**Kick-off: furry cat pendant companion robot**

A consumer gift brand wants a talking plush cat's head with a tail, to hang from a wrist or a bag. Its buyers are teenagers and young adults who want company on the move. The cat listens and talks over Wi-Fi, shows moods with its eyes, feels a hand on forehead and chin, and purrs. We build 50,000 a year under contract.

**Size and carrying**
- Head at most 115 mm wide, 90 mm high and 90 mm deep over the fur. Hanging length at most 380 mm, mass at most 200 g.
- The carrying loop slips over a hand 250 mm round, but not over a child's head 450 mm round. It also goes on a closed bag handle without tools.
- The tail comes off by hand, and the cat works without it.

**Feel**
- Soft to squeeze everywhere on the head except at the eyes and the charging port.
- Each eye at least 15 mm across.
- The purr is low, under 80 Hz, and can be felt through the fur.

**Strength**
- The toy standards' 90 N pull applies to the hanging points, the tail's link, the eyes, the ears and any other piece that fingers can grip.

**Power and surroundings**
- Two hours of talking and purring on a charge, and a recharge within two hours from any USB-C lead. The plug's grip may be up to 12.5 × 6.5 mm.
- Used and charged in rooms from 5 to 35 °C, and carried among lint. No water rating.
- The service bench must be able to change the battery and use the cover again.

**The maker**
The factory sews plush toys and has its own plastics moulding shop. Its moulds open straight, without side cores. Covers are closed by hand, so everything electrical must be working before the last seam.

**Design reasoning**

## What the brief comes down to

At 175 g, without the fur's pile, the cat hangs with 0.175 × 9.81 = 1.7 N. The 90 N pull is some fifty times that, so it sizes every ring, loop and anchor. The other problem is room: eyes, battery, voice and purr must fit in a hard core small enough to leave padding round it.

I set the core at 65 × 50 mm and 52 mm deep, inside a head 95.5 × 74 mm under the plush. That leaves 15 mm at each side and at the crown, and 9 mm under the chin, but less where the loops draw the cloth in.

## Choices that shape the cat

| Question | Taken | Rejected, and why |
|---|---|---|
| Eyes | Two round 0.71 inch screens behind domes | One wide screen would span 32.6 + 16.5 = 49 mm and put glass across the nose, where fur belongs |
| Battery | In the head | In the tail it would balance well, but the cat must work with the tail off |
| Purr | Size 300 motor, half-round weight | A coin motor at about 11,000 rpm buzzes at 183 Hz; the limit is 80 |
| Hanging | Loops round steel pins in the core | Sewn to the fur alone, a 5 mm loop puts 90 / (5 × 0.35) = 51 MPa into a knitted backing |
| Tail link | Spring gate ring | A press stud that fingers can open lets go far below 90 N |

## Stacking the core from face to back

Behind each dome lie a foam gasket, a screen and the shared eye board. Then come the cell (42 × 30 × 8 mm, with 1 mm left for swelling) and the main board. Motor and speaker sit side by side in the rear shell. Outside its back is a port block with USB-C socket, key and light.

The front shell carries the main board, the rear one motor and speaker. Each half is built and tested open, and four 2 × 8 mm screws close them.

## Eyes that can't be pulled out

Each dome is 16.5 mm across, with a 20.8 mm flange behind a 16.8 mm hole. A pull therefore lands on the shell, and glue only seals and steadies. At 90 N the flange's root carries 90 / (π × 16.6) = 1.7 N/mm. On a lever of about 1.1 mm and a thickness of 1.1 mm, that bends it at 6 × 1.7 × 1.1 / 1.1² ≈ 9 MPa, which is low for acrylic. Where the hole widens for the rim's collar the lever is longer and the stress about half as much again.

The yellow rim covers the fur's cut edge and pinches the cloth by 0.1 mm. It sits 1.4 mm outboard of the dome, which makes a crescent 4 mm wide on the outer side.

## Purr

The weight has about 338 mm³ of bronze at 7.2 g/cm³, or 2.4 g, with its centre 2.6 mm off the shaft. At 4,000 rpm (419 rad/s) it pulls 0.0024 × 0.0026 × 419² ≈ 1.1 N at 67 Hz. Unloaded, the motor's 4,300 rpm is 72 Hz. A full cell would raise these by 4.2 / 3.7, to 76 and 81 Hz, so the motor switch pulses the supply down to a mean of 3.7 V.

Lifting the weight takes 0.024 N × 2.6 mm = 0.06 mN·m. The motor is rated at 0.6 and stalls at 3. Its own bushes carry the 1.1 N. A steel bracket holds the can across a moulded well, whose wall keeps leads and fibre more than 5 mm from the weight.

## Rings, pins and loops

- **Top ring:** 2.5 mm wire on an 8 mm radius, without a joint. Bending is 90 × 8 / π = 229 N·mm. Over 1.53 mm³ that is 150 MPa, or about 170 at the inside of the curve. Die-cast zinc yields at around 200.
- **Tail ring:** it must open, so I count its gate as carrying nothing. The far side then sees 90 × 6.75 / 1.53 ≈ 400 MPa, and more at the inside of the curve. Zinc would fail, so this is a bought ring of hardened steel.
- **Pins:** 2 × 10 mm steel, bending at about 150 MPa. The crown pin lies in the parting plane. The chin pin stands across it, with one end in each shell.
- **Webbing:** the narrower chin loop carries 90 / (2 × 4.2 × 0.5) = 21 MPa.

The lanyard is one endless 3.6 mm cord, doubled through the top ring and bound by a wrap. Its inside is about 280 mm round.

## Touch, voice and radio through fur

Both touch foils (30 × 18 mm) lie on the face pad right under the cloth. With a hand 2.5 mm away, 470 mm² gives about 1.7 pF. On the core, ten millimetres deeper at the brow, it would be a fifth of that.

The microphone sits in a rubber boot behind a 1.6 mm port in the face. The speaker faces back through five slots. The antenna is stuck into a rear corner, clear of cell, boards and motor.

## Pieces, materials and processes at 50,000 a year

| Pieces | Material | Process and what it asks |
|---|---|---|
| Head, ear and tail furs | Plush fabric | Cut flat with darts, sewn inside out and turned; shorn flat where glued |
| Pads, tail filling | Foam | Foamed in shut moulds |
| Shells, cell tray, speaker ring, port cover, bezel, eye rims | ABS | Injection moulded; draft, and slits only at the parting line, so tools open straight |
| Eye domes | Acrylic | Injection moulded, gated at the hidden flange |
| Key cap, microphone boot | Silicone | Compression moulded |
| Inner ears, gaskets, cell tape | Felt, foam | Die-cut |
| Motor bracket, touch foils | Galvanised steel, copper | Stamped flat |
| Eccentric weight | Sintered bronze | Pressed and sintered; constant section |
| Top ring | Zinc | Die-cast, tumbled, painted |
| Three loops | Polyester webbing | Cut and heat-set round a mandrel |
| Boards | FR4 | Etched, placed, reflowed |

Bought: cell, motor, screens, speaker, microphone, radio module, antenna, sockets and plugs, CC resistors, switch, light pipe, tail ring, cord, pins and screws.

## Leads, closing and service

A 15-core ribbon joins eye board and main board. Cell, motor, speaker, microphone, port and foils each have a keyed plug. The rear shell's leads let it lie open beside the front one while they are plugged in, and are then taped into folds. No wire crosses a swinging joint.

Order: domes, gaskets and microphone; screens on their board; cell and main board; the rear shell's units; plugs, cell last; pins with their loops; four screws. The core is tested, then padded and covered. The cloth is glued round eyes and port, the seam is closed by hand, rims and bezel go on over the cut edges, and the tail is clipped on.

For a new cell, the bench unpicks the seam, folds back fur and pad aside, undoes the four closing screws, and pulls the plugs and the ribbon. Four more screws free the main board, and the cell then peels off its tape.

## Check against the brief

| Target | Verdict |
|---|---|
| Head 115 × 90 × 90 mm | Met: about 101 × 79 × 81 over the pile, ears included |
| Length 380 mm, mass 200 g | Length met: 344 mm. Mass not shown yet: 175 g leaves out the fur's pile, and the cloth's weight has to prove that this stays under 25 g |
| Loop over a 250 mm hand, not a 450 mm head | Met: about 280 mm |
| On a closed bag handle | To be tested: the head must pass through the loop, and its smallest section is at least π × 80 = 251 mm round over the pile. That leaves under 30 mm for the handle; a thicker one needs a longer cord, for which 36 mm of hanging length are free |
| Tail off by hand, cat works without it | Met: the ring's gate opens by hand, and nothing electrical is in the tail |
| Soft to squeeze | To be tested: foam is under 4 mm at the bridge of the nose, and missing over the speaker, just under the eye rims, and in the pockets round both loops and the four closing screws. Where the core is felt, the pads must fill out; 9 mm of depth and 11 of height are free |
| Eyes 15 mm | Met: 16.5 |
| Purr under 80 Hz, felt | To be tested: 67 Hz at the pulsed supply's mean of 3.7 V, and 4,300 / 60 = 72 if the motor runs as fast as unloaded, which its light load makes likely. Whether a fast motor in a warm core stays under 80, and the feel, are to be tested |
| 90 N pulls | Rings, pins and dome flanges hold by calculation; the shells' anchors, stitches, cord joint, glued trims and key cap to be tested |
| Two hours of play | Missed through heat: some 30 K of warming takes the core to 50 °C even in a 20 °C room, and purr and voice stop at 45. The charge is to be tested: 1 Ah / 0.4 A estimated average = 2.5 h |
| Recharge in two hours | To be tested: 1 Ah / 0.8 A = 1.25 h, about 1.5 h with the taper. A port that gives only 0.5 A needs 3.7 Wh / 2.5 W = 1.5 h before losses and taper, so that case has to be worked out |
| Any USB-C lead | To be tested: the plug goes fully home, as the socket's mouth is flush with the plate, and a 12.5 mm grip clears the key by about 1 mm. A lead with USB-C at both ends gives no power until its source finds a resistor to ground, so the port board has one of 5.1 kΩ on each of the socket's two CC contacts |
| 5 to 35 °C | Charging to be tested: it is estimated to warm the core by 6 K, and is held off above 43 °C. Play missed: if 0.3 W lost in charging gives 6 K, 3.7 V × 0.4 A = 1.5 W gives about 30, and a 35 °C room leaves 10. Before release it has to be worked out how a lower draw and a way out for the heat through the padding bring these 30 K under 10, which may reshape board and pads and cost softness |
| Lint | To be tested: gaskets seal the screens |
| Battery change, cover reused | Met, but the main board must come out and the seam be sewn again |
| Voice, Wi-Fi and touch through the fur | To be tested |
| Electrics working before the last seam | Met: the core is tested before it is covered |
| Straight-opening moulds | Met: openings run along the draw or lie at the parting line |

Padding keeps heat in, so purr and voice stop at 45 °C and everything switches off at 55. The model doesn't have the lower draw and the way out for heat yet. Fur over the speaker dulls the voice; if words get lost, it must be shorn there. A trade-off I accept: the widest USB plug hides about a quarter of the power light's width.

design.py (build123d, millimetres) builds the pieces and their assembly, and ends with product, the parts list, where each made piece names the folder of its shop programs. Its other words: bodies: what moves as one, the first standing still; joins: how the copies of a body hold; joints: a tree, each at 0 in the pose drawn; holds_by: the pair that keeps a setting, or hand, or load; stops: copies that meet at the end of a range; cables: drawn only; order: each copy with the way it comes from, and how far; show: about six seconds of the product at work; stands: false if it is held, hung or bolted down; mounted: what a wall, door or bench holds; slack: loose by nature, but captive; bends: pressed aside as the other moves; in_place: wound, tied or threaded where it sits; yearly: how many are made in a year; spec: the ratings, loads, sizes and flows of such a product; drives: what moves each axis. Part 1 of 2:

FILE: design.py
"""Furry cat pendant companion robot: a plush head round a talking core, hung on a lanyard, with a clip-on tail.

Pieces of the head are built in the head's frame: X to the right, Y up, Z toward the face, origin at the head's middle.
"""

import functools
import math
import random

from build123d import *


# Plush: knitted faux fur, cut flat with darts and shorn at its seats. Here the pile is the tufts that it falls into, formed over a last
# Panels meet edge to edge; their 5 mm seam allowances, turned inward, and the sewn-in label are left out
CLOTH = 0.35  # knitted backing; the mass of the pile on it is left out
PILE = 1.9  # mean height of a tuft
TUFT_W, TUFT_STEP = 3.5, 5  # across the nap; from row to row
PINCH, SEAT_BLEND = 0.1, 4  # eye rims and port bezel squeeze the cloth on its glued seats

# Head, measured under the plush
HEAD_Z = 137.5  # its middle over the tail's tip
HEAD_W, HEAD_H, HEAD_EGG = 95.5, 74, 0.08  # the cheeks are fuller than the brow
FACE_D, FACE_FULL, NOSE_Y = 38, 3.2, -5  # depth in front of the seam
BACK_D, BACK_FULL = 37.5, 2.3
CROWN_SEAT, CHIN_SEAT = 25.3, 34.3  # the loops draw the cloth in
PAD_LEVELS = (0, 0.25, 0.48, 0.66, 0.79, 0.88, 0.935, 0.965, 0.982)  # shares of the head's depth
PAD_GAP, PAD_POCKET, PAD_GROOVE, PAD_DROP = 0.3, 14, 3, 1.3  # PAD_DROP: under the eyes the foam ends before it gets too thin to mould

# Ears
EAR_LEAN, EAR_SEAT, EAR_OUT, EAR_Z = 53, 38.5, 9, 10  # from upright; from the head's middle; outboard; before the seam
EAR_W, EAR_H, EAR_BACK, EAR_FRONT, EAR_TAPER = 27, 10.5, 11.5, 2, 1.25
FELT_W, FELT_APEX, FELT_T, FELT_TIP, FELT_CORNER, FELT_IN = 16.5, 13, 1.5, 5, 0.8, 3.3

# Eyes
EYE_X, EYE_Y = 16.3, -5
DOME_D, DOME_RISE, DOME_SKIRT, DOME_WALL, DOME_CROWN = 16.5, 4.5, 3.6, 1.2, 2.2
FLANGE_D, FLANGE_T = 20.8, 1.1
RIM_W, RIM_H, RIM_T, RIM_OUT = 22, 20.2, 1.5, 1.4  # RIM_OUT: outboard of the dome, which makes the crescent
RIM_BORE, COLLAR_D, COLLAR_ARC = 16.8, 18.7, 110  # the collar is an arc under the crescent
EYE_SEAT_W, EYE_SEAT_H = RIM_W + 5, RIM_H + 4  # the cloth is glued to the shell over this
GASKET_D, GASKET_BORE, GASKET_T, GASKET_SQUEEZE = 21, 15, 2, 0.65  # behind each dome and behind the speaker's rim
SCREEN_D, SCREEN_T, SCREEN_GLASS, LEDGE_W, LEDGE_L = 20.6, 2, 19.6, 10, 12.3  # 0.71 inch round LCD, active circle 18

# Core shells
CORE_W, CORE_H, CORE_R, CORE_Y = 65, 50, 20, -3
CORE_FRONT, CORE_BROW, CORE_BACK, CORE_EDGE = 34, 24, 18, 4
MASK_W, MASK_H, MASK_R, MASK_Y, MASK_EDGE = 59, 29.5, 14, -5.25, 2.6  # the flat that carries the eyes
WALL, RIB, ROOT_R, DRAFT = 2, 1.2, 0.3, 1.5
LIP_T, LIP_H, LIP_PLAY = 0.95, 1.5, 0.1
SCREW_D, SCREW_HEAD, SCREW_POINT, PILOT, CLEAR, BOSS_D = 2, 3.8, 1.6, 1.6, 2.3, 4.2
SHORT_SCREW, LONG_SCREW, MOTOR_SCREW = 6, 8, 3
LUG_W, LUG_FRONT, LUG_BACK, LUG_R = 4.6, 7.5, 2.5, 0.5
LUGS = [(sx * 28.4, CORE_Y + sy * 20.9) for sx in (-1, 1) for sy in (-1, 1)]
POSTS = [(sx * 25.2, CORE_Y + sy * 11.4) for sx in (-1, 1) for sy in (-1, 1)]
EYE_SCREWS = [(0, 1.4), (0, -6.9)]
PIN_D, PIN_L, PIN_Y, PIN_RIB = 2, 10, 17.2, 3.3  # the crown loop's anchor
CHIN_PIN_Y, CHIN_BOSS, PIN_PLAY = -24.2, 4, 0.08  # the chin loop's anchor stands across the parting, in a boss of each shell
ANTENNA_Z, ANTENNA_W, ANTENNA_T, ANTENNA_FROM, ANTENNA_ARC = -10.3, 7, 0.2, 190, 70  # in the rear shell's corner, 12 and more from cell, boards, motor, speaker and foils

# Touch foils, on the face pad right under the cloth
FOIL_W, FOIL_H, FOIL_T, FOIL_Y, FOIL_TILT = 30, 18, 0.1, 30.8, 30
FOIL_Z = {1: 23.6, -1: 25.6}  # brow, chin
FOIL_LEAD_X, FOIL_LEAD_Y, NOTCH_W, NOTCH_D = 8, 33, 1.4, 2.8  # each finished lead is laid into a notch of the front shell's rim
FOIL_WAY = 1  # both leads are crimped into this way of their 2-way plugs, which meets the touch input; the other way stays empty

# Boards, cell and their chassis
BOARD_T, EYE_BOARD_T = 1, 1.6  # the eye board presses both screens on their gaskets
EYE_BOARD_W, EYE_BOARD_H, EYE_BOARD_R, MIC_NOTCH = 50, 18, 5, 9
MAIN_Z, MAIN_GAP, MAIN_TOP, MAIN_BOTTOM, MAIN_NOTCH = 11.8, 1, 14.8, -21.6, 26
MODULE_X, MODULE_Y, MODULE_W, MODULE_T, MODULE_H = -17.3, -3.5, 15.4, 0.8, 2.4  # the radio module
COAX_X, COAX_Y, COAX_H, COAX_D, COAX_SOCKET = -6.1, 4.5, 2.2, 0.81, 1.4  # its antenna socket, from its middle
RIBBON_X, RIBBON_Y, RIBBON_BOW, FLEX_PITCH, SCREEN_CORES = -13, 10.8, -0.5, 0.5, 8
RIBBON = ("GND", "+3V3", "+3V3", "GND", "SCK", "GND", "MOSI", "GND", "DC", "RST", "CS_L", "CS_R", "GND", "BACKLIGHT", "GND")
FLEX_D, FLEX_H, FLEX_SLOT, FLEX_IN, FLEX_EDGE = 5.6, 2, 0.4, 3, 0.2  # Hirose FH12, side entry
UPRIGHT_D, UPRIGHT_H = 4.3, 4.05  # Molex 502231, top entry
CELL_L, CELL_W, CELL_T, CELL_BOARD, CELL_PLAY, CELL_SWELL = 42, 30, 8, 4, 0.5, 1  # pouch cell 803040
TAPE_L, TAPE_W, TAPE_T, TAPE_R = 30, 20, 0.5, 2
TRAY_WALL, TRAY_EAR = 1.1, 1.5
SOCKET_D, SOCKET_H, PLUG_H, PLUG_TIGHT, PITCH = 2.9, 4.25, 6.3, 0.04, 1  # JST SH, top entry
SOCKETS = {  # ways, x, y, turn on the board; a plug is keyed, so that its way 1 meets pad 1
    "cell": (3, 18.5, 11, 0), "brow": (2, 4, 11, 0), "speaker": (2, -3.5, 11, 0), "motor": (2, -3.5, -6, -90),
    "port": (6, -16, -18.4, 180), "chin": (2, -7.8, -18.4, 180), "mic": (2, -1.6, -18.4, 180)}
# The rear shell's leads let it lie open to the left of the front one while they are plugged; they are then taped into folds, each in its own layer
WIRE_D, FOLD_LOW, FOLD_MID, FOLD_HIGH = 0.8, -7.4, -2.2, 2.9
FOLD_LEFT, FOLD_RIGHT, FOLD_TOP, FOLD_BOTTOM = -24, 11, 7.6, -13
MIC_LEAD_X, MIC_LEAD_Y = -3.8, -23.4

# Vibration drive
MOTOR_X, MOTOR_Y, MOTOR_Z = 14, -6, -6.5  # middle of the can's front; the shaft points to the back
MOTOR_D, MOTOR_L, MOTOR_END, MOTOR_TAB, MOTOR_TAB_R = 24.4, 12.3, 2.5, 2.5, 8  # frame size 300
SHAFT_D, SHAFT_L, MOTOR_BOSS, MOTOR_BOSS_H = 2, 8, 6, 1.2
MOTOR_THREAD_R, MOTOR_THREAD_L = 8.5, 3  # two M2 threads in the can's front
WEIGHT_R, WEIGHT_HUB, WEIGHT_T, WEIGHT_BORE, WEIGHT_GAP = 7, 2.6, 4, 1.98, 4  # 1.1 N at 4000 rpm
WEIGHT_LEAD = 0.3  # it is pressed flush with the shaft's end, against an anvil under the other end
WELL_D, WELL_TOP = 25, -3
BRACKET_T, BRACKET_W, BRACKET_END, BRACKET_REACH, BRACKET_TURN = 1, 10, 3, 16.4, 60

# Speaker and microphone
SPEAKER_X, SPEAKER_Y, SPEAKER_D, SPEAKER_H, SPEAKER_OPEN, SPEAKER_RIM = -14, 4.5, 20, 4, 16.8, 1
SPEAKER_LEDGE, SPEAKER_SEAT, SPEAKER_REACH, SPEAKER_TURN, SPEAKER_TAGS = 1, 4.8, 13, 30, 6.2
GRILLE, GRILLE_W, GRILLE_STEP = (8, 13, 14.5, 13, 8), 1.6, 3
MIC_Y, MIC_PORT, BOOT_D, BOOT_L, BOOT_LIP = -13, 1.6, 7.6, 3.2, 1.1
ELECTRET_MIC_D = 6  # diameter of the can
ELECTRET_MIC_H = 2.2  # height of the can, without terminals and cloth (0.2)
ELECTRET_MIC_FELT = 4.4  # diameter of the dust cloth
ELECTRET_MIC_PORT = 0.8  # sound hole under the cloth
ELECTRET_MIC_PITCH = 2.2  # between the terminals
ELECTRET_MIC_PAD = 1.3  # solder pad
ELECTRET_MIC_PAD_T = 0.2  # how far the solder stands out behind
ELECTRET_MIC_PIN_D = 0.4  # pin diameter (a capsule without pins: within the solder)
ELECTRET_MIC_PIN_L = 0.2  # how far the pins stand out behind (without pins: the solder's height)

# Key and port block, low on the back
PORT_Y, PORT_W, PORT_H, PORT_WALL, PORT_SHOULDER = -12, 47, 20, 1.4, 28.7
PORT_GAP = 0.2  # the cover's rim stands off the shell, so that its screws clamp the board
PLATE_W, PLATE_H, PLATE_Z = 27, 12, 35
BEZEL_LAP, BEZEL_T = 2.6, 1.5  # the bezel clamps the cloth on a ledge round the plate
PORT_BOARD_W, PORT_BOARD_H, PORT_SCREW_X = 42.6, 15.6, 18.5
USB_X, USB_W, USB_H, USB_L = 3.2, 8.94, 3.16, 9.3  # USB Type-C receptacle, mouth 8.34 x 2.56
CC_X, CC_Y, CC_L, CC_W, CC_T = 1.5, 4, 1.6, 0.8, 0.5  # its two CC resistors, from its middle; chip size 0603
KEY_X, KEY_D, KEY_FLANGE, KEY_PROUD, KEY_TRAVEL = -7, 5.6, 7.6, 0.8, 0.25
KEY_PLAY, KEY_GRIP, KEY_TIGHT = 0.35, 2, 0.4  # round the cap and before its flange; its hold on the button
SWITCH_W, SWITCH_BODY, SWITCH_H, BUTTON_D = 6, 3.5, 7, 3.5
LIGHT_X, LIGHT_D, LIGHT_L = 9.9, 2, 8
PORT_WIRE_Y, PORT_WIRE_PITCH = -17.3, 2
PORT_LEAD = {"VBUS": "red", "GND": "black", "DP": "green", "DM": "white", "KEY": "blue", "LIGHT": "yellow"}

# Rings, loops and lanyard
RING_WIRE = 2.5
TOP_RING_R, TOP_RING_Z = 8, 175.4
TAIL_RING_R, TAIL_RING_Z, TAIL_RING_TURN = 6.75, 93.6, -64
GATE_AT, GATE_L, GATE_NOSE = -18, 7.5, 1.5  # the gate shuts under a nose of the ring
WEB_W, RING_WEB_W, WEB_T, WEB_EYE, WEB_BEND, WEB_WAIST = 5, 4.2, 0.5, 1.6, 1.2, 0.2
CHIN_EYE_W, CHIN_EYE_DROP, LEG_END = 5.6, 0.15, 64  # the ring lies askew in the chin loop; the tail loop's legs end at this height
CORD_D, LANYARD_TOP, LANYARD_W = 3.6, 344, 64  # a loop 280 round, for a wrist or a hitch round a bag's handle
WRAP_Z, WRAP_D, WRAP_PITCH, WRAP_TURNS, WRAP_T = 188.6, 12.6, 2.7, 8.5, 2.2  # the cord flattens as it is wound

# Tail under its plush: height, left and right edge
TAIL_ROWS = [(86.5, -7.7, 5.7), (80.5, -13.5, 9.5), (72, -18, 11.6), (61, -21, 12.8), (49, -23.2, 15), (37, -22.5, 17.8), (26, -19, 18.2), (14, -13.5, 16.8), (5, -7.5, 12.5)]
TAIL_ROOT, TAIL_TIP, TAIL_SEAT, TAIL_DEEP = (0, 88), (2.5, 2.6), 84, 0.86  # depth over width

# Places that follow from the sizes
SLOPE = math.tan(math.radians(DRAFT))
FACE_IN, BACK_IN = CORE_FRONT - WALL, WALL - CORE_BACK
SCREEN_Z = FACE_IN - FLANGE_T - GASKET_T + GASKET_SQUEEZE - SCREEN_T
TRAY_Z = MAIN_Z + BOARD_T
PLUG_Z = MAIN_Z - PLUG_H
LEAD_Z = PLUG_Z - 4
BRACKET_Z = MOTOR_Z - BRACKET_T
CELL_Z = TRAY_Z + CELL_SWELL
TRAY_FLOOR = CELL_Z + CELL_T + TAPE_T
PORT_BOARD_Z = USB_L - PLATE_Z
SPEAKER_Z = BACK_IN + SPEAKER_LEDGE
RIM_Z = SPEAKER_Z + SPEAKER_RIM
MIC_Z = FACE_IN - BOOT_LIP - ELECTRET_MIC_H
CROWN_Y = TOP_RING_Z - TOP_RING_R - HEAD_Z
CHIN_Y = TAIL_RING_Z + TAIL_RING_R - HEAD_Z
RIM_SEAT = CORE_FRONT + CLOTH - PINCH
LEDGE_Z = PLATE_Z - BEZEL_T - CLOTH + PINCH
BEZEL_W, BEZEL_H = PLATE_W + 2 * BEZEL_LAP, PLATE_H + 2 * BEZEL_LAP
PORT_SEAT_W, PORT_SEAT_H = BEZEL_W + 4, BEZEL_H + 4
EYE_BOARD_Z = SCREEN_Z - EYE_BOARD_T
NOTCH_Z = NOTCH_D - NOTCH_W / 2
EYES = [(side * EYE_X, EYE_Y) for side in (-1, 1)]
EYE_SEATS = [(side * (EYE_X + RIM_OUT / 2), EYE_Y) for side in (-1, 1)]
PORT_SCREWS = [(side * PORT_SCREW_X, PORT_Y) for side in (-1, 1)]
UP = (Align.CENTER, Align.CENTER, Align.MIN)
DOWN = (Align.CENTER, Align.CENTER, Align.MAX)


def opposite(x, y, reach, turn):
    """Two places across a centre."""
    return [(x + side * reach * math.cos(math.radians(turn)), y + side * reach * math.sin(math.radians(turn))) for side in (-1, 1)]


BRACKET_SCREWS = opposite(MOTOR_X, MOTOR_Y, BRACKET_REACH, BRACKET_TURN)
MOTOR_SCREWS = opposite(MOTOR_X, MOTOR_Y, MOTOR_THREAD_R, BRACKET_TURN)
SPEAKER_SCREWS = opposite(SPEAKER_X, SPEAKER_Y, SPEAKER_REACH, SPEAKER_TURN)


# ---------------------------------------------------------------- plush

def ear_place(side):
    """The ear's root on the head: Z along the ear, Y toward the back."""
    return Rot(0, 0, -side * EAR_LEAN) * Pos(side * EAR_OUT, EAR_SEAT + CLOTH, EAR_Z) * Rot(-90, 0, 0)


# Seats are flat, shorn places of the cloth: plane, length, width, blend into the pile, depth that they reach
HEAD_SEATS = [
    *((Plane((x, y, CORE_FRONT), (1, 0, 0), (0, 0, 1)), EYE_SEAT_W, EYE_SEAT_H, SEAT_BLEND, 15) for x, y in EYE_SEATS),
    *((Plane(ear_place(side) * Pos(0, 3, -CLOTH)), EAR_W + 4, EAR_BACK + 8, 5, 15) for side in (-1, 1)),
    (Plane((0, PORT_Y, -LEDGE_Z), (1, 0, 0), (0, 0, -1)), PORT_SEAT_W, PORT_SEAT_H, SEAT_BLEND, 15),
    (Plane((0, CROWN_SEAT, 0), (1, 0, 0), (0, 1, 0)), 13, 6, 7, 15),
    (Plane((0, -CHIN_SEAT, 0), (1, 0, 0), (0, -1, 0)), 14, 14, 3, 15)]
EAR_SEATS = [(Plane((0, -EAR_FRONT, 0), (1, 0, 0), (0, -1, 0)), EAR_W, 2 * EAR_H, 2, 0.5)]
TAIL_SEATS = [(Plane((0, TAIL_SEAT, 0), (1, 0, 0), (0, 1, 0)), 11.5, 11.5, 2, 15)]


def head_form(way, u, v):
    """The face (way 1) or back (way -1) under the plush: u runs from its middle to the seam, v round from the chin."""
    depth, full = (FACE_D, FACE_FULL) if way > 0 else (BACK_D, BACK_FULL)
    out, deep, turn = math.sin(u * math.pi / 2), math.cos(u * math.pi / 2), 2 * math.pi * v
    size = (abs(out) ** full + abs(deep) ** full) ** (-1 / full)
    x, y = size * out * math.sin(turn), -size * out * math.cos(turn)
    return Vector(HEAD_W / 2 * x * (1 - HEAD_EGG * y), HEAD_H / 2 * y + NOSE_Y * (1 - size * out) * (way > 0), way * depth * size * deep)


def ear_form(u, v):
    """A hood with a flat front: u runs from root to tip, v round it."""
    out, turn = abs(math.cos(u * math.pi / 2)) ** EAR_TAPER, 2 * math.pi * v
    back = -out * math.cos(turn)
    return Vector(EAR_W / 2 * out * math.sin(turn), EAR_BACK * back if back > 0 else EAR_FRONT * math.tanh(EAR_BACK * back / EAR_FRONT), EAR_H * math.sin(u * math.pi / 2))


@functools.cache
def tail_edges():
    return [Edge.make_spline([TAIL_ROOT, *((row[k], row[0]) for row in TAIL_ROWS), TAIL_TIP]) for k in (1, 2)]


def tail_form(u, v):
    """The tail's front half: u runs from root to tip, v from its left edge to its right."""
    left, right = (edge @ u for edge in tail_edges())
    half = (right - left) / 2
    return left + half * (1 - math.cos(math.pi * v)) + Vector(0, 0, TAIL_DEEP * half.length * math.sin(math.pi * v))


def seated(point, seats):
    """A point of the cloth as the seats draw it, and the share of the pile that is left there."""
    pile = 1
    for plane, long, wide, blend, reach in seats:
        off = point - plane.origin
        high = off.dot(plane.z_dir)
        if high > -reach:
            away = math.hypot(max(abs(off.dot(plane.x_dir)) - (long - wide) / 2, 0), off.dot(plane.y_dir)) - wide / 2
            t = min(max(away / blend, 0), 1)
            free = t * t * (3 - 2 * t)
            point, pile = point - plane.z_dir * (high * (1 - free)), min(pile, free)
    return point, pile


def tufts(form, seats, middle):
    """Staggered rows of four-sided tufts that lean with the nap. Each facet is three corners, each corner (inside, outside)."""
    lot = random.Random(7)

    def length(line):
        return sum((line((k + 1) / 24) - line(k / 24)).length for k in range(24))

    def root(u, v, du, dv):
        (point, pile), near = seated(form(u, v), seats), min(max(u, du), 1 - du)
        a, b, c, d = (seated(form(*uv), seats)[0] for uv in ((near - du, v), (near + du, v), (near, v - dv), (near, v + dv)))
        out = (b - a).cross(d - c)
        if abs(point.Z) < 1e-6:  # the seam stays in its plane
            point, out = Vector(point.X, point.Y), Vector(out.X, out.Y)
        return point, point + out.normalized() * math.copysign(CLOTH * (1 + 0.35 * pile), out.dot(point - middle))

    count, rows = round(length(lambda u: form(u, 0.4)) / TUFT_STEP), []
    for r in range(count + 1):
        u, inside = r / count, 0 < r < count
        n = round(length(lambda v: form(u, v)) / TUFT_W)
        spots = [0, *((k + 1 - r % 2 / 2) / n for k in range(n - 1 + r % 2)), 1] if n else [0]
        row = [(v, root(u + inside * (0 < v < 1) * lot.uniform(-0.2, 0.2) / count, v, 0.6 / count, 0.8 / max(n, 8))) for v in spots]
        if n and (form(u, 0) - form(u, 1)).length < 1e-6:
            row[-1] = (1, row[0][1])
        rows.append(row)
    facets = []
    for r, row in enumerate(rows):
        for (v0, left), (v1, right) in zip(row, row[1:]):
            v = (v0 + v1) / 2
            behind, ahead = ([min(rows[k], key=lambda spot: abs(spot[0] - v - (k - r) * 1e-6))[1]] if 0 <= k <= count else [] for k in (r - 1, r + 1))
            lean, toward = (lot.uniform(0.25, 0.45), ahead[0]) if ahead else (0.25, behind[0])
            high = PILE * lot.uniform(0.7, 1.15) * seated(form((r + (lean if ahead else -lean)) / count, v), seats)[1]
            inner, outer = ((left[k] + right[k]) * ((1 - lean) / 2) + toward[k] * lean for k in (0, 1))
            out, foot = (outer - inner).normalized(), [left, *behind, right, *ahead]
            facets += [(a, b, (inner + out * high, outer + out * high)) for a, b in zip(foot, foot[1:] + foot[:1])]
    return facets


@functools.cache
def plush(part):
    form, seats, middle = {
        "face": (functools.partial(head_form, 1), HEAD_SEATS, (0, 0, 0)), "back": (functools.partial(head_form, -1), HEAD_SEATS, (0, 0, 0)),
        "ear": (ear_form, EAR_SEATS, (0, EAR_BACK / 3, 0)), "tail": (tail_form, TAIL_SEATS, (0, TAIL_ROOT[1] / 2, 0))}[part]
    return tufts(form, seats, Vector(middle))


def cloth_side(part, side):
    """The faces of a panel's inside (0) or outside (1), and its edge at the seam."""
    facets = [[corner[side] for corner in facet] for facet in plush(part)]
    seam = [Edge.make_line(*ends) for facet in facets if len(ends := [p for p in facet if abs(p.Z) < 1e-6]) == 2]
    return [Face(Wire.make_polygon(facet)) for facet in facets], Wire.combine(seam)[0]


@functools.cache
def panel(part):
    (inner, inner_seam), (outer, outer_seam) = cloth_side(part, 0), cloth_side(part, 1)
    return Solid(Shell([*inner, *outer, Face(outer_seam, [inner_seam])]))


def eye_openings(play=0.15):
    """Room for both domes, and for the rims' collars on their outer sides."""
    with BuildSketch() as openings:
        with Locations(EYES[1]):
            Circle(RIM_BORE / 2 + play - 0.1)
            add(collar_outline(play))
        mirror(about=Plane.YZ)
    return openings.sketch


def port_opening():
    with BuildSketch() as opening:
        with Locations((0, PORT_Y)):
            SlotOverall(PLATE_W + 0.2, PLATE_H + 0.2)
    return opening.sketch


def make_face_fur():
    with BuildPart() as fur:
        add(panel("face"), clean=False)
        extrude(eye_openings(), HEAD_W, clean=False, mode=Mode.SUBTRACT)
    return fur.part


def make_back_fur():
    with BuildPart() as fur:
        add(panel("back"), clean=False)
        extrude(port_opening(), -HEAD_W, clean=False, mode=Mode.SUBTRACT)
    return fur.part


def make_outer_ear():
    with BuildPart() as ear:
        add(panel("ear"), clean=False)
    return ear.part


def make_tail_front():
    with BuildPart() as fur:
        add(panel("tail"), clean=False)
    return fur.part


def make_tail_back():
    with BuildPart() as fur:
        add(panel("tail").mirror(Plane.XY), clean=False)
    return fur.part


def make_inner_ear():
    with BuildPart() as ear:
        with BuildSketch() as felt:
            Polygon((-FELT_W / 2, 0), (FELT_W / 2, 0), (0, FELT_APEX), align=None)
            fillet(felt.vertices().sort_by(Axis.Y)[-1], FELT_TIP)
            fillet(felt.vertices().group_by(Axis.Y)[0], FELT_CORNER)
        extrude(amount=FELT_T)
    return ear.part


# ---------------------------------------------------------------- padding

def head_section(way, level):
    full = FACE_FULL if way > 0 else BACK_FULL
    u = math.atan2((1 - level ** full) ** (1 / full), level) * 2 / math.pi
    rim = [head_form(way, u, k / 16) - Vector(0, 0, way * level * PAD_GAP) for k in range(16)]
    return Face(Wire([Edge.make_spline([p - Vector(p.X, p.Y).normalized() * PAD_GAP for p in rim], periodic=True)]))


def pad_pockets(way):
    """Room in a pad's parting face for the shells' lugs and for both loops."""
    with BuildPart() as pockets:
        with BuildSketch(Plane.XY.offset(-way)):
            with Locations((0, HEAD_H / 2), (0, -HEAD_H / 2)):
                RectangleRounded(28, 2 * (HEAD_H / 2 - 18), 3)
            with Locations(*(Pos(x, y) * Rot(0, 0, math.copysign(45, x * y)) for x, y in LUGS)):
                RectangleRounded(20, LUG_W + 3, 2)
        extrude(amount=way * PAD_POCKET, taper=DRAFT)
    return pockets.part


def seat_room(x, y, z, long, wide):
    """Room in a pad for a seat of the cloth, and for its blend."""
    with BuildPart() as room:
        for rise, margin in ((-4, 1.7), (1.5, 1.9), (5.5, 5.5)):
            with BuildSketch(Plane.XY.offset(z + math.copysign(1, z) * rise)):
                with Locations((x, y)):
                    SlotOverall(long + 2 * margin, wide + 2 * margin)
        loft(ruled=True)
    return room.part


def pad(way):
    with BuildPart() as foam:
        loft([head_section(way, level) for level in PAD_LEVELS])
        for side in (-1, 1):
            split(bisect_by=Plane(ear_place(side) * Pos(0, 0, -CLOTH)), keep=Keep.BOTTOM)
        add(pad_pockets(way), mode=Mode.SUBTRACT)
    return foam.part


def make_face_pad():
    """Fills brow, cheeks, chin and the bridge of the nose; two flats carry the touch foils."""
    with BuildPart() as foam:
        add(pad(1))
        add(front_body(0), mode=Mode.SUBTRACT)
        for x, y in EYE_SEATS:
            add(seat_room(x, y - PAD_DROP, CORE_FRONT, EYE_SEAT_W, EYE_SEAT_H + 2 * PAD_DROP), mode=Mode.SUBTRACT)
        add(holes([(0, MIC_Y)], MIC_PORT + 1, FACE_IN, FACE_D), mode=Mode.SUBTRACT)
        for side in (-1, 1):
            split(bisect_by=Plane(foil_place(side)), keep=Keep.BOTTOM)
            with BuildSketch(Plane.XY.offset(PAD_POCKET - 2)):  # a groove for the foil's lead
                with Locations((side * FOIL_LEAD_X, side * (FOIL_LEAD_Y + PAD_GROOVE - WIRE_D))):
                    RectangleRounded(PAD_GROOVE, 2 * PAD_GROOVE, 1)
            extrude(amount=PAD_POCKET, taper=-DRAFT, mode=Mode.SUBTRACT)
    return foam.part


def back_pad_opening():
    with BuildSketch(Plane.XY.offset(-CORE_BACK + 1)) as opening:
        with Locations((0, PORT_Y)):
            SlotOverall(PORT_W + 1.5, PORT_H + 1.5)
        with Locations((SPEAKER_X, SPEAKER_Y)):
            Circle(SPEAKER_OPEN / 2 + 1)
        fillet(opening.vertices().filter_by(lambda v: v.Y > PORT_Y and v.X < 0 and math.dist((v.X, v.Y), (SPEAKER_X, SPEAKER_Y)) < SPEAKER_OPEN / 2 + 1.01 and v.Y < SPEAKER_Y - 1), 3)
    return opening.sketch


def make_back_pad():
    with BuildPart() as foam:
        add(pad(-1))
        add(rear_body(0), mode=Mode.SUBTRACT)
        extrude(back_pad_opening(), CORE_BACK - BACK_D - 2, taper=1, mode=Mode.SUBTRACT)
        add(seat_room(0, PORT_Y, -LEDGE_Z, PORT_SEAT_W, PORT_SEAT_H), mode=Mode.SUBTRACT)
    return foam.part


def make_tail_filling():
    with BuildPart() as foam:
        for k in range(1, 16):
            left, right = (edge @ (k / 16) for edge in tail_edges())
            half = (right - left) / 2
            with BuildSketch(Plane(left + half, half, half.cross(Vector(0, 0, 1)))):
                Ellipse(half.length - PAD_GAP, TAIL_DEEP * half.length - PAD_GAP)
        loft()
        split(bisect_by=Plane.XZ.offset(2 * PAD_GAP - TAIL_SEAT))
    return foam.part


# ---------------------------------------------------------------- eyes

def make_eye_dome():
    r, top = DOME_D / 2, DOME_SKIRT + DOME_RISE
    foot = r + DOME_SKIRT * SLOPE / 2
    with BuildPart() as dome:
        with BuildSketch(Plane.XZ):
            with BuildLine():
                Polyline((r - DOME_WALL, DOME_SKIRT - 0.6), (foot - DOME_WALL, -FLANGE_T), (FLANGE_D / 2, -FLANGE_T), (FLANGE_D / 2, -ROOT_R),
                         (FLANGE_D / 2 - ROOT_R, 0), (foot, 0), (r, DOME_SKIRT))
                TangentArc((0, top), (r, DOME_SKIRT), tangent=(1, 0))
                Line((0, top), (0, top - DOME_CROWN))
                TangentArc((0, top - DOME_CROWN), (r - DOME_WALL, DOME_SKIRT - 0.6), tangent=(1, 0))
            make_face()
        revolve(axis=Axis.Z)
    return dome.part


def collar_outline(play):
    """The sector that the rim's collar takes; it clocks the crescent."""
    half = math.radians(COLLAR_ARC / 2)
    with BuildSketch() as outline:
        with Locations((-play / math.sin(half), 0)):
            Polygon((0, 0), (COLLAR_D, -COLLAR_D * math.tan(half)), (COLLAR_D, COLLAR_D * math.tan(half)), align=None)
        Circle(COLLAR_D / 2 + play, mode=Mode.INTERSECT)
    return outline.sketch


def make_eye_rim():
    with BuildPart() as rim:
        with BuildSketch():
            with Locations((RIM_OUT, 0)):
                Ellipse(RIM_W / 2, RIM_H / 2)
        extrude(amount=RIM_T)
        fillet(rim.edges().group_by(Axis.Z)[-1], 0.6)
        extrude(collar_outline(0), RIM_SEAT - FACE_IN, dir=(0, 0, -1))  # stops on the dome's flange
        Cylinder(RIM_BORE / 2, 4 * WALL, mode=Mode.SUBTRACT)
        chamfer(rim.faces().filter_by(Plane.XY).sort_by(Axis.Z)[-1].inner_wires().edges(), 0.3)
    return rim.part


def make_gasket():
    with BuildPart() as gasket:
        Cylinder(GASKET_D / 2, GASKET_T, align=UP)
        Hole(GASKET_BORE / 2)
    return gasket.part


def make_screen_backlight():
    with BuildPart() as frame:
        with BuildSketch():
            Circle(SCREEN_D / 2)
            Rectangle(LEDGE_W, LEDGE_L, align=(Align.CENTER, Align.MAX))
        extrude(amount=SCREEN_T)
        with Locations((0, 0, SCREEN_T / 2)):
            Cylinder(SCREEN_GLASS / 2, SCREEN_T, align=UP, mode=Mode.SUBTRACT)
    return frame.part


def make_screen_panel():
    with BuildPart() as glass:
        with Locations((0, 0, SCREEN_T / 2)):
            Cylinder(SCREEN_GLASS / 2, SCREEN_T / 2, align=UP)
    return glass.part


# ---------------------------------------------------------------- core

def core_outline(inset, z=0):
    """The shells' section at z, so far inside their skin."""
    inset += abs(z) * SLOPE
    with BuildSketch(Plane.XY.offset(z)) as outline:
        with Locations((0, CORE_Y)):
            RectangleRounded(CORE_W - 2 * inset, CORE_H - 2 * inset, CORE_R - inset)
    return outline.sketch


@functools.cache
def front_body(inset):
    with BuildPart() as body:
        with BuildSketch(Plane.XY.offset(CORE_FRONT - inset)) as mask:
            with Locations((0, MASK_Y)):
                RectangleRounded(MASK_W - 1.6 * inset, MASK_H - 0.9 * inset, MASK_R - 0.6 * inset)
        loft([core_outline(inset), core_outline(inset, CORE_BROW - 0.4 * inset), mask.sketch], ruled=True)
        fillet(body.edges().filter_by_position(Axis.Z, CORE_BROW - 1, CORE_BROW + 1), CORE_EDGE - inset)
        fillet(body.faces().sort_by(Axis.Z)[-1].edges(), MASK_EDGE - inset)
    return body.part


@functools.cache
def rear_body(inset):
    with BuildPart() as body:
        extrude(core_outline(inset), inset - CORE_BACK, taper=DRAFT)
        fillet(body.edges().group_by(Axis.Z)[0], CORE_EDGE - inset)
    return body.part


def lip_outline(play):
    """The locating lip, broken at the crown for the loop's anchor."""
    with BuildSketch() as outline:
        add(core_outline(WALL - LIP_T - play))
        add(core_outline(WALL + 5 * play), mode=Mode.SUBTRACT)
        with Locations((0, CORE_Y + CORE_H / 2)):
            Rectangle(2 * PIN_L - 2 * play, 4 * WALL, mode=Mode.SUBTRACT)
    return outline.sketch


def lug_outlines():
    with BuildSketch() as outline:
        for x, y in LUGS:
            inward = Vector(math.copysign(CORE_W / 2 - CORE_R, x) - x, math.copysign(CORE_H / 2 - CORE_R, y) + CORE_Y - y).normalized()
            SlotCenterPoint(Vector(x, y) + inward * 2, (x, y), LUG_W)
    return outline.sketch


def anchor_ribs():
    with BuildSketch() as outline:
        with Locations(*((side * (WEB_W / 2 + 0.3 + PIN_RIB / 2), PIN_Y - PIN_D) for side in (-1, 1))):
            Rectangle(PIN_RIB, 4 * PIN_D, align=(Align.CENTER, Align.MIN))
    return outline.sketch


def chin_boss(way):
    """Runs along the bottom wall of the front (1) or rear (-1) shell, from beside the chin loop to the floor."""
    with BuildPart() as boss:
        with BuildSketch(Plane.XY.offset(way * (RING_WEB_W / 2 + 0.2))):
            SlotCenterPoint((0, CHIN_PIN_Y - PIN_D), (0, CHIN_PIN_Y), CHIN_BOSS)
        extrude(amount=way * CORE_FRONT, taper=-DRAFT / 3)
    return boss.part


def chin_groove(way):
    """Cores the chin boss out from outside, beyond the pin's end."""
    with BuildPart() as groove:
        with BuildSketch(Plane.XY.offset(way * (PIN_L / 2 + WALL))):
            SlotCenterPoint((0, CHIN_PIN_Y - WALL), (0, CHIN_PIN_Y), CHIN_BOSS - 2 * RIB)
        extrude(amount=way * CORE_FRONT, taper=-DRAFT / 2)
    return groove.part


def anchor_slits():
    """The crown loop and the chin loop leave the core here."""
    thick = 2 * WEB_T + WEB_WAIST + 0.2
    with BuildPart() as slits:
        with Locations((0, CORE_Y + CORE_H / 2)):
            Box(WEB_W + 0.4, 3 * WALL, thick)
        with BuildSketch():
            with Locations((0, CORE_Y - CORE_H / 2)):
                Rectangle(thick + 0.2, 3 * WALL)
        extrude(amount=RING_WEB_W / 2 + 0.2, both=True, taper=DRAFT)
    return slits.part


def anchor_room():
    with BuildPart() as room:
        add(anchor_slits())
        with Locations((0, PIN_Y)):  # the crown pin's grooves
            Cylinder(PIN_D / 2 + PIN_PLAY, PIN_L + 0.2, rotation=(0, 90, 0))
        for way in (1, -1):  # the chin pin's holes, with their lead-in
            add(cored([(0, CHIN_PIN_Y)], PIN_D + 3 * PIN_PLAY, 0, way * (PIN_L / 2 + 0.1)))
            with BuildSketch(Plane.XY.offset(way * (RING_WEB_W / 2 + 0.2))):
                with Locations((0, CHIN_PIN_Y)):
                    Circle(PIN_D / 2 + PIN_PLAY + 0.3)
            extrude(amount=way * 0.4, taper=45)
    return room.part


def lead_notches():
    with BuildPart() as notches:
        with Locations(*((side * FOIL_LEAD_X, CORE_Y + side * CORE_H / 2) for side in (-1, 1))):
            Box(NOTCH_W, 3 * WALL, 2 * NOTCH_D)
        fillet(notches.edges().filter_by(Axis.Y), 0.5)
    return notches.part


def ring_wall(x, y, z, bore, thick, length):
    """A round wall that stands on z, with draft inside and out; bore and thick hold at its free end."""
    lean, way = abs(length) * SLOPE / 2, math.copysign(1, length)
    with BuildPart() as wall:
        with BuildSketch(Plane.XZ):
            with BuildLine():
                Polyline((bore / 2 - lean, z - way / 2), (bore / 2 + thick + lean, z - way / 2), (bore / 2 + thick, z + length), (bore / 2, z + length), close=True)
            make_face()
        revolve(axis=Axis.Z)
    return wall.part.moved(Pos(x, y))


def bosses(places, top, length):
    """Screw bosses that widen from their free end at top."""
    with BuildPart() as boss:
        with BuildSketch(Plane.XY.offset(top)):
            with Locations(*places):
                Circle(BOSS_D / 2)
        extrude(amount=length, taper=-DRAFT / 2)
    return boss.part


def holes(places, d, start, length):
    with BuildPart() as hole:
        with Locations(*((x, y, start) for x, y in places)):
            Cylinder(d / 2, abs(length), align=UP if length > 0 else DOWN)
    return hole.part


def cored(places, d, mouth, depth):
    """Blind holes that narrow from their mouth."""
    with BuildPart() as hole:
        with BuildSketch(Plane.XY.offset(mouth)):
            with Locations(*places):
                Circle(d / 2)
        extrude(amount=depth, taper=DRAFT / 2)
    return hole.part


def roots(shell, z):
    """The edges where ribs and bosses stand free on the floor at z."""
    main, *seats = shell.faces().filter_by(Plane.XY).filter_by_position(Axis.Z, z - 0.01, z + 0.01).sort_by(SortBy.AREA, reverse=True)
    return [edge for shape in (*main.inner_wires(), *seats) for edge in shape.edges() if edge.is_interior]


def off_rim(edges):
    return edges.filter_by(lambda edge: abs(edge.center().Z) > 0.1)


def anchor_roots(shell):
    """The edges where the anchor ribs and the chin boss meet the wall."""
    return off_rim(shell.edges(Select.NEW)).filter_by(lambda edge: abs(edge.center().X) < PIN_L and not CHIN_PIN_Y + CHIN_BOSS < edge.center().Y < PIN_Y - 2 * PIN_D)


def along_lip(shell, z, play):
    """The edges at z that follow the lip's outer side."""
    line = core_outline(WALL - LIP_T - play).moved(Pos(0, 0, z)).wire()
    return shell.edges().filter_by(Plane.XY).filter_by_position(Axis.Z, z - 0.01, z + 0.01).filter_by(lambda edge: line.distance_to(edge @ 0.5) < 0.01)


def screen_pocket():
    """The right screen's seat: an arc on the nose side, a rib opposite, and two beside the screen's ledge, which clock it."""
    r, depth = GASKET_D / 2 + 0.1, CORE_FRONT - WALL / 2 - SCREEN_Z
    with BuildPart() as pocket:
        add(ring_wall(0, 0, SCREEN_Z + depth, 2 * r, RIB, -depth))
        with BuildSketch(Plane.XY.offset(SCREEN_Z)):
            with Locations((0, -r * 0.7)):
                Rectangle(2 * r, 2 * r, align=(Align.MAX, Align.MIN))
        extrude(amount=depth, taper=-DRAFT / 2, mode=Mode.INTERSECT)
        with BuildSketch(Plane.XY.offset(SCREEN_Z)):
            with Locations((r, 0)):
                Rectangle(r / 2, RIB, align=(Align.MIN, Align.CENTER))
            with Locations((-LEDGE_W / 2 - 0.2, 0.9 - r)):
                Rectangle(RIB, 2.5, align=(Align.MAX, Align.MAX))
            with Locations((LEDGE_W / 2 + 0.2, 1.2 - r)):
                Rectangle(2.5, RIB, align=(Align.MIN, Align.MAX))
        extrude(amount=depth, taper=-DRAFT / 2)
    return pocket.part.moved(Pos(EYES[1]))


def make_front_shell():
    post_top = TRAY_Z + TRAY_EAR
    with BuildPart() as inside:
        add(bosses(POSTS, post_top, CORE_FRONT - post_top))
        add(bosses(EYE_SCREWS, SCREEN_Z, CORE_FRONT - SCREEN_Z))
        extrude(anchor_ribs(), CORE_FRONT, taper=-DRAFT / 3)
        add(chin_boss(1))
        add(ring_wall(0, MIC_Y, FACE_IN, BOOT_D - 0.1, 1, -BOOT_L))
        add([screen_pocket(), screen_pocket().mirror(Plane.YZ)])
        with BuildSketch(Plane.XY.offset(post_top)):  # ribs tie the posts to the wall
            with Locations(*((x + math.copysign(BOSS_D, x), y) for x, y in POSTS)):
                Rectangle(2 * BOSS_D, RIB)
        extrude(amount=CORE_FRONT - post_top, taper=-DRAFT / 2)
        add(front_body(WALL / 2), mode=Mode.INTERSECT)
    with BuildPart() as shell:
        add(front_body(0))
        extrude(lug_outlines(), LUG_FRONT, taper=1)
        fillet(off_rim(shell.edges(Select.NEW)), LUG_R)
        add(front_body(WALL), mode=Mode.SUBTRACT)
        add(inside.part)
        fillet(anchor_roots(shell), ROOT_R)
        extrude(lip_outline(LIP_PLAY), LIP_H + 0.2, mode=Mode.SUBTRACT)
        fillet(along_lip(shell, LIP_H + 0.2, LIP_PLAY), ROOT_R)
        chamfer(along_lip(shell, 0, LIP_PLAY), ROOT_R)
        add(anchor_room(), mode=Mode.SUBTRACT)
        with BuildSketch(Plane.XY.offset(FACE_IN)):
            add(eye_openings(0.1))
            with Locations((0, MIC_Y)):
                Circle(MIC_PORT / 2)
        extrude(amount=WALL, mode=Mode.SUBTRACT)
        add([lead_notches(), chin_groove(1)], mode=Mode.SUBTRACT)
        add(cored(LUGS, PILOT, 0, LONG_SCREW - LUG_BACK + 0.8), mode=Mode.SUBTRACT)
        add(cored(EYE_SCREWS, PILOT, SCREEN_Z, SHORT_SCREW - EYE_BOARD_T + 0.7), mode=Mode.SUBTRACT)
        add(cored(POSTS, PILOT, post_top, LONG_SCREW - 1), mode=Mode.SUBTRACT)
        add(cored(POSTS, CLEAR, CORE_FRONT, post_top + LONG_SCREW + 1 - CORE_FRONT), mode=Mode.SUBTRACT)  # against sink marks
        fillet(roots(shell.part, FACE_IN), ROOT_R)
    return shell.part


def make_rear_shell():
    seat_top, post_top = BACK_IN + SPEAKER_SEAT, PORT_BOARD_Z + BOARD_T
    with BuildPart() as shell:
        add(rear_body(0))
        extrude(lug_outlines(), -LUG_BACK, taper=1)
        fillet(off_rim(shell.edges(Select.NEW)), LUG_R)
        add(rear_body(WALL), mode=Mode.SUBTRACT)
        extrude(lip_outline(0), LIP_H)
        fillet(along_lip(shell, 0, 0), ROOT_R)
        chamfer(along_lip(shell, LIP_H, 0), ROOT_R)
        with BuildPart():
            extrude(anchor_ribs(), -CORE_BACK, taper=-DRAFT / 3)
            add(chin_boss(-1))
            add(rear_body(WALL / 2), mode=Mode.INTERSECT)
        fillet(anchor_roots(shell), ROOT_R)
        add([anchor_room(), chin_groove(-1)], mode=Mode.SUBTRACT)
        # the motor's well, whose wall keeps leads and fibre off the weight; two notches take the bracket
        add(ring_wall(MOTOR_X, MOTOR_Y, BACK_IN, WELL_D, RIB, WELL_TOP - BACK_IN))
        with BuildSketch(Plane.XY.offset(BRACKET_Z)):
            with Locations((MOTOR_X, MOTOR_Y)):
                Rectangle(2 * BRACKET_REACH, BRACKET_W + 0.3, rotation=BRACKET_TURN)
        extrude(amount=WELL_TOP - BRACKET_Z, taper=-DRAFT, mode=Mode.SUBTRACT)
        add(bosses(BRACKET_SCREWS, BRACKET_Z, BACK_IN - BRACKET_Z - 0.5))
        with BuildSketch(Plane.XY.offset(BRACKET_Z)):
            with Locations((MOTOR_X, MOTOR_Y)), PolarLocations(WELL_D / 2 + RIB / 2, 2, BRACKET_TURN):
                Rectangle(BRACKET_REACH - WELL_D / 2 - RIB / 2, BOSS_D - 1, align=(Align.MIN, Align.CENTER))
        extrude(amount=BACK_IN - BRACKET_Z - 0.5, taper=-DRAFT / 2)
        add(cored(BRACKET_SCREWS, PILOT, BRACKET_Z, -LONG_SCREW), mode=Mode.SUBTRACT)
        # the speaker's seat and grille
        add(ring_wall(SPEAKER_X, SPEAKER_Y, BACK_IN, GASKET_D + 0.4, RIB, SPEAKER_SEAT))
        add(ring_wall(SPEAKER_X, SPEAKER_Y, BACK_IN, SPEAKER_D + 0.3, RIB, RIM_Z - BACK_IN))
        add(ring_wall(SPEAKER_X, SPEAKER_Y, BACK_IN, SPEAKER_OPEN, 2.2, SPEAKER_LEDGE))
        add(bosses(SPEAKER_SCREWS, seat_top, -SPEAKER_SEAT - 0.5))
        add(cored(SPEAKER_SCREWS, PILOT, seat_top, RIB - SHORT_SCREW - 0.7), mode=Mode.SUBTRACT)
        with BuildSketch(Plane.XY.offset(BACK_IN)):
            for k, long in enumerate(GRILLE):
                with Locations((SPEAKER_X, SPEAKER_Y + (k - len(GRILLE) // 2) * GRILLE_STEP)):
                    SlotOverall(long, GRILLE_W)
            with Locations((KEY_X, PORT_WIRE_Y)):  # the port lead's plug passes here
                RectangleRounded(len(PORT_LEAD) * PORT_WIRE_PITCH + 1, SOCKET_D + 0.5, 0.8)
        extrude(amount=-WALL, mode=Mode.SUBTRACT)
        # posts of the port board, and a rib behind socket and key
        add(bosses(PORT_SCREWS, post_top, -CORE_BACK - post_top + 0.5))
        add(cored(PORT_SCREWS, PILOT, post_top, LONG_SCREW - 2), mode=Mode.SUBTRACT)
        with BuildSketch(Plane.XY.offset(post_top)):
            with Locations((KEY_X / 2 + USB_X / 2 + 2, PORT_Y)):
                Rectangle(PLATE_W * 0.6, RIB)
        extrude(amount=-CORE_BACK - post_top + 0.5, taper=-DRAFT / 2)
        add(holes(LUGS, CLEAR, 0, -LUG_BACK), mode=Mode.SUBTRACT)
        for floor in (BACK_IN, -CORE_BACK):
            fillet(roots(shell.part, floor), ROOT_R)
    return shell.part


def tray_body(inset):
    """The cell's bay: inset 0 is its outside, TRAY_WALL its room."""
    side, depth = CELL_PLAY + TRAY_WALL - inset, TRAY_FLOOR + RIB * (1 - inset / TRAY_WALL) - TRAY_Z
    with BuildPart() as body:
        with BuildSketch(Plane.XY.offset(TRAY_Z)):
            with Locations((0, CORE_Y)):
                RectangleRounded(CELL_L + 2 * side + 0.3, CELL_W + 2 * side + 0.3, side + 0.7)
        extrude(amount=depth, taper=1)
        fillet(body.edges().group_by(Axis.Z)[-1], side)
    return body.part


def make_cell_tray():
    with BuildPart() as tray:
        add(tray_body(0))
        with BuildSketch(Plane.XY.offset(TRAY_Z)):
            for x, y in POSTS:
                SlotCenterPoint((x - math.copysign(2, x), y), (x, y), BOSS_D + 0.8)
        extrude(amount=TRAY_EAR)
        add(tray_body(TRAY_WALL), mode=Mode.SUBTRACT)
        add(holes(POSTS, CLEAR, TRAY_Z, TRAY_EAR), mode=Mode.SUBTRACT)
        add(tray_notch(), mode=Mode.SUBTRACT)
    return tray.part


def tray_notch():
    with BuildPart() as notch:
        with BuildSketch(Plane.XY.offset(TRAY_Z)):
            with Locations((CELL_L / 2 + 1, CORE_Y)):
                Rectangle(4, 7)
        extrude(amount=CELL_T - 1, taper=3)
    return notch.part


def make_cell_tape():
    with BuildPart() as tape:
        with BuildSketch():
            RectangleRounded(TAPE_L, TAPE_W, TAPE_R)
        extrude(amount=TAPE_T)
    return tape.part


def make_touch_foil():
    with BuildPart() as foil:
        with BuildSketch():
            SlotOverall(FOIL_W, FOIL_H)
        extrude(amount=FOIL_T)
    return foil.part


def foil_place(side):
    """The middle of the face pad's flat at the brow (1) or chin (-1)."""
    return Pos(0, side * FOIL_Y, FOIL_Z[side]) * Rot(side * (FOIL_TILT - 90), 0, 0)


def make_microphone_boot():
    with BuildPart() as boot:
        Cylinder(BOOT_D / 2, BOOT_L, align=DOWN)
        chamfer(boot.edges().group_by(Axis.Z)[-1], 0.3)
        with Locations((0, 0, -BOOT_LIP)):
            Cylinder(ELECTRET_MIC_D / 2 - 0.15, BOOT_L, align=DOWN, mode=Mode.SUBTRACT)
            Cylinder(ELECTRET_MIC_FELT / 2 + 0.3, 0.4, align=UP, mode=Mode.SUBTRACT)
        Hole(MIC_PORT / 2 + 0.2)
    return boot.part


def make_speaker_ring():
    with BuildPart() as ring:
        with BuildSketch():
            Circle(GASKET_D / 2 + RIB)
            SlotCenterToCenter(2 * SPEAKER_REACH, BOSS_D + 0.8)
        extrude(amount=RIB)
        Cylinder(GASKET_D / 2, BACK_IN + SPEAKER_SEAT - RIM_Z - GASKET_T + GASKET_SQUEEZE, align=DOWN)
        chamfer(ring.edges().group_by(Axis.Z)[0], 0.3)
        Cylinder(SPEAKER_OPEN / 2, 4 * RIB, mode=Mode.SUBTRACT)
        add(holes(opposite(0, 0, SPEAKER_REACH, 0), CLEAR, 0, RIB), mode=Mode.SUBTRACT)
    return ring.part


def make_motor_bracket():
    with BuildPart() as bracket:
        with BuildSketch():
            RectangleRounded(2 * (BRACKET_REACH + BRACKET_END), BRACKET_W, BRACKET_END)
            Circle((MOTOR_BOSS + 0.1) / 2, mode=Mode.SUBTRACT)  # centres the motor's boss
            with Locations(*opposite(0, 0, MOTOR_THREAD_R, 0), *opposite(0, 0, BRACKET_REACH, 0)):
                Circle(CLEAR / 2, mode=Mode.SUBTRACT)
        extrude(amount=BRACKET_T)
    return bracket.part


def weight_outline():
    with BuildSketch() as outline:
        Circle(WEIGHT_R)
        Rectangle(2 * WEIGHT_R, WEIGHT_R, align=(Align.CENTER, Align.MAX), mode=Mode.INTERSECT)
        Circle(WEIGHT_HUB)
        fillet(outline.vertices().filter_by(lambda v: abs(v.Y) < 0.01), 0.8)
    return outline.sketch

def make_eccentric_weight():
    with BuildPart() as weight:
        extrude(weight_outline(), WEIGHT_T)
        Hole(WEIGHT_BORE / 2)
        chamfer(weight.faces().sort_by(Axis.Z)[0].inner_wires().edges(), WEIGHT_LEAD)
    return weight.part


def port_body(inset):
    """The port block from the rear shell outward, in three steps: to the screws' shoulder, the cloth's ledge and the plate. Inset 0 is its outside, PORT_WALL its room."""
    steps = ((PORT_W, PORT_H, CORE_BACK + inset, PORT_SHOULDER), (BEZEL_W, BEZEL_H, PORT_SHOULDER, LEDGE_Z), (PLATE_W, PLATE_H, LEDGE_Z, PLATE_Z))
    with BuildPart() as body:
        for long, wide, foot, top in steps:
            with BuildSketch(Plane.XY.offset(foot - CORE_BACK - inset)):
                SlotOverall(long - 2 * inset, wide - 2 * inset)
            extrude(amount=top - foot, taper=DRAFT)
            fillet(body.edges().group_by(Axis.Z)[-1], 0.4)
        fillet(body.faces().filter_by(Plane.XY).sort_by(Axis.Z)[1].inner_wires().edges(), ROOT_R)
    return body.part


def make_port_cover():
    """Built as seen from behind, like the boards."""
    board, plate, screws = -PORT_BOARD_Z - CORE_BACK, PLATE_Z - CORE_BACK, opposite(0, 0, PORT_SCREW_X, 0)
    with BuildPart() as cover:
        add(port_body(0))
        add(port_body(PORT_WALL), mode=Mode.SUBTRACT)
        split(bisect_by=Plane.XY.offset(PORT_GAP))
        add(holes(screws, BOSS_D + 0.2, board, PORT_SHOULDER + PORT_BOARD_Z - 1))
        add(holes(screws, CLEAR, 0, plate), mode=Mode.SUBTRACT)
        with BuildSketch(Plane.XY.offset(plate)):
            with Locations((-USB_X, 0)):
                RectangleRounded(USB_W + 0.3, USB_H + 0.3, 1.4)
            with Locations((-KEY_X, 0)):
                Circle(KEY_D / 2 + KEY_PLAY)
            with Locations((-LIGHT_X, 0)):
                Circle(LIGHT_D / 2 + 0.1)
        extrude(amount=-PORT_WALL, mode=Mode.SUBTRACT)
    return cover.part


def make_port_bezel():
    """Glued round the plate and flush with it."""
    with BuildPart() as bezel:
        with BuildSketch():
            SlotOverall(BEZEL_W + 0.2, BEZEL_H + 0.2)
            SlotOverall(PLATE_W + 0.1, PLATE_H + 0.1, mode=Mode.SUBTRACT)
        extrude(amount=BEZEL_T)
        fillet(bezel.faces().sort_by(Axis.Z)[-1].outer_wire().edges(), 0.8)
        chamfer(bezel.faces().sort_by(Axis.Z)[0].inner_wires().edges(), 0.3)
    return bezel.part


def make_key_cap():
    """Silicone, stretched over the button; z = 0 is its flange's face. A hard press squashes it flush, and the plate takes the finger."""
    button = SWITCH_H - USB_L + PORT_WALL + KEY_PLAY
    with BuildPart() as cap:
        Cylinder(KEY_D / 2, KEY_PLAY + PORT_WALL + KEY_PROUD, align=UP)
        fillet(cap.edges().group_by(Axis.Z)[-1], 0.6)
        Cylinder(KEY_FLANGE / 2, 1, align=DOWN)
        Cylinder(KEY_D / 2, KEY_GRIP - button, align=DOWN)
        with Locations((0, 0, button)):
            Cylinder((BUTTON_D - KEY_TIGHT) / 2, KEY_GRIP, align=DOWN, mode=Mode.SUBTRACT)
        chamfer(cap.faces().sort_by(Axis.Z)[0].inner_wires().edges(), 0.3)
    return cap.part


# ---------------------------------------------------------------- boards, built as seen from behind, parts on top

def make_main_board():
    with BuildPart() as board:
        with BuildSketch():
            add(core_outline(WALL + MAIN_GAP))
            with Locations((0, (MAIN_TOP + MAIN_BOTTOM) / 2)):
                Rectangle(CORE_W, MAIN_TOP - MAIN_BOTTOM, mode=Mode.INTERSECT)
            with Locations((-MAIN_NOTCH, CORE_Y)):  # the cell's leads come round here
                RectangleRounded(8, 7, 1, align=(Align.MAX, Align.CENTER), mode=Mode.SUBTRACT)
            with Locations(*POSTS):
                Circle(SCREW_D / 2 + 0.1, mode=Mode.SUBTRACT)
        extrude(amount=BOARD_T)
    return board.part


def make_eye_board():
    with BuildPart() as board:
        with BuildSketch():
            with Locations((0, EYE_Y)):
                RectangleRounded(EYE_BOARD_W, EYE_BOARD_H, EYE_BOARD_R)
            with Locations((0, MIC_Y - 1)):
                RectangleRounded(MIC_NOTCH, MIC_NOTCH, 2, mode=Mode.SUBTRACT)
            with Locations(*EYE_SCREWS):
                Circle(SCREW_D / 2 + 0.1, mode=Mode.SUBTRACT)
        extrude(amount=EYE_BOARD_T)
    return board.part


def make_port_board():
    with BuildPart() as board:
        with BuildSketch():
            with Locations((0, PORT_Y)):
                SlotOverall(PORT_BOARD_W, PORT_BOARD_H)
            with Locations(*PORT_SCREWS):
                Circle(SCREW_D / 2 + 0.1, mode=Mode.SUBTRACT)
        extrude(amount=BOARD_T)
    return board.part


# ---------------------------------------------------------------- rings, loops and lanyard

def make_top_ring():
    with BuildPart() as ring:
        Torus(TOP_RING_R, RING_WIRE / 2)
    return ring.part


def gate_pivot():
    return Vector(TAIL_RING_R, 0).rotate(Axis.Z, GATE_AT)


def ring_arc(start, end, d):
    with BuildPart() as arc:
        with BuildSketch(Plane.XZ.rotated((0, 0, start))):
            with Locations((TAIL_RING_R, 0)):
                Circle(d / 2)
        revolve(axis=Axis.Z, revolution_arc=end - start)
    return arc.part


def gate_reach(play):
    """Where the shut gate lies: the inner half of its tip runs on under the ring's nose, which takes an outward pull."""
    with BuildPart() as reach:
        Cylinder(TAIL_RING_R - play / 4, 2 * RING_WIRE)
        with Locations(gate_pivot()):
            Cylinder(GATE_L - play, 2 * RING_WIRE, mode=Mode.INTERSECT)
            Cylinder(GATE_L - GATE_NOSE - play, 2 * RING_WIRE)
    return reach.part


def make_tail_ring():
    with BuildPart() as ring:
        add(ring_arc(20, 180, RING_WIRE))
        add(gate_reach(0), mode=Mode.SUBTRACT)
        add(ring_arc(180, 360 + GATE_AT, RING_WIRE))
        with Locations(gate_pivot()):
            Cylinder(RING_WIRE / 2 + 0.2, 2 * RING_WIRE, mode=Mode.SUBTRACT)
            Cylinder(RING_WIRE / 2 - 0.05, 0.9)  # the tongue and pin that the gate turns on
            Cylinder(0.4, RING_WIRE)
            Box(1.4, 2.2, 0.9, rotation=(0, 0, GATE_AT - 6), align=(Align.CENTER, Align.MAX, Align.CENTER))
    return ring.part


def make_ring_gate():
    # Its spring is inside the bought ring and isn't drawn
    with BuildPart() as gate:
        add(ring_arc(GATE_AT, 70, RING_WIRE + 0.2))
        add(gate_reach(0.04), mode=Mode.INTERSECT)
        with Locations(gate_pivot()):
            Cylinder(RING_WIRE / 2 + 0.15, RING_WIRE)
            Cylinder(RING_WIRE / 2 + 0.25, 1, mode=Mode.SUBTRACT)
            Cylinder(0.43, 2 * RING_WIRE, mode=Mode.SUBTRACT)
    return gate.part


def eye_shift(ring_r, width):
    """From the middle of a ring's wire to the middle of the loop's eye that bears on it; the wire curves over the loop's width."""
    return ring_r - math.sqrt(ring_r ** 2 - (width / 2) ** 2) + RING_WIRE / 2 - WEB_EYE


def crown_loop_inside():
    """An eye for the top ring, a waist that is sewn into the seam, and an eye for the anchor pin."""
    top = CROWN_Y + eye_shift(TOP_RING_R, WEB_W)
    with BuildSketch() as inside:
        with Locations((0, top)):
            Circle(WEB_EYE)
        with Locations((0, PIN_Y + 0.1)):
            Circle(PIN_D / 2 + 0.1)
            Rectangle(WEB_WAIST, top - PIN_Y, align=(Align.CENTER, Align.MIN))
        fillet(inside.vertices().filter_by_position(Axis.X, -WEB_WAIST, WEB_WAIST), WEB_BEND)
    return inside.sketch


def chin_loop_inside():
    """An eye for the anchor pin, a waist that is sewn into the seam, and a wide eye for the tail ring."""
    low = CHIN_Y - CHIN_EYE_DROP
    with BuildSketch() as inside:
        with Locations((0, low)):
            SlotOverall(CHIN_EYE_W, 2 * WEB_EYE)
        with Locations((0, CHIN_PIN_Y - 0.1)):
            Circle(PIN_D / 2 + 0.1)
            Rectangle(WEB_WAIST, CHIN_PIN_Y - low, align=(Align.CENTER, Align.MAX))
        fillet(inside.vertices().filter_by_position(Axis.X, -WEB_WAIST, WEB_WAIST), WEB_BEND - 0.3)
    return inside.sketch


def webbing(inside, width):
    with BuildPart() as loop:
        with BuildSketch():
            offset(inside, WEB_T)
            add(inside, mode=Mode.SUBTRACT)
        extrude(amount=width / 2, both=True)
    return loop.part


# Crown and chin loop are each one strip, whose ends overlap in the waist under two bar tacks; drawn endless
def make_crown_loop():
    return webbing(crown_loop_inside(), WEB_W)


def make_chin_loop():
    return webbing(chin_loop_inside(), RING_WEB_W)
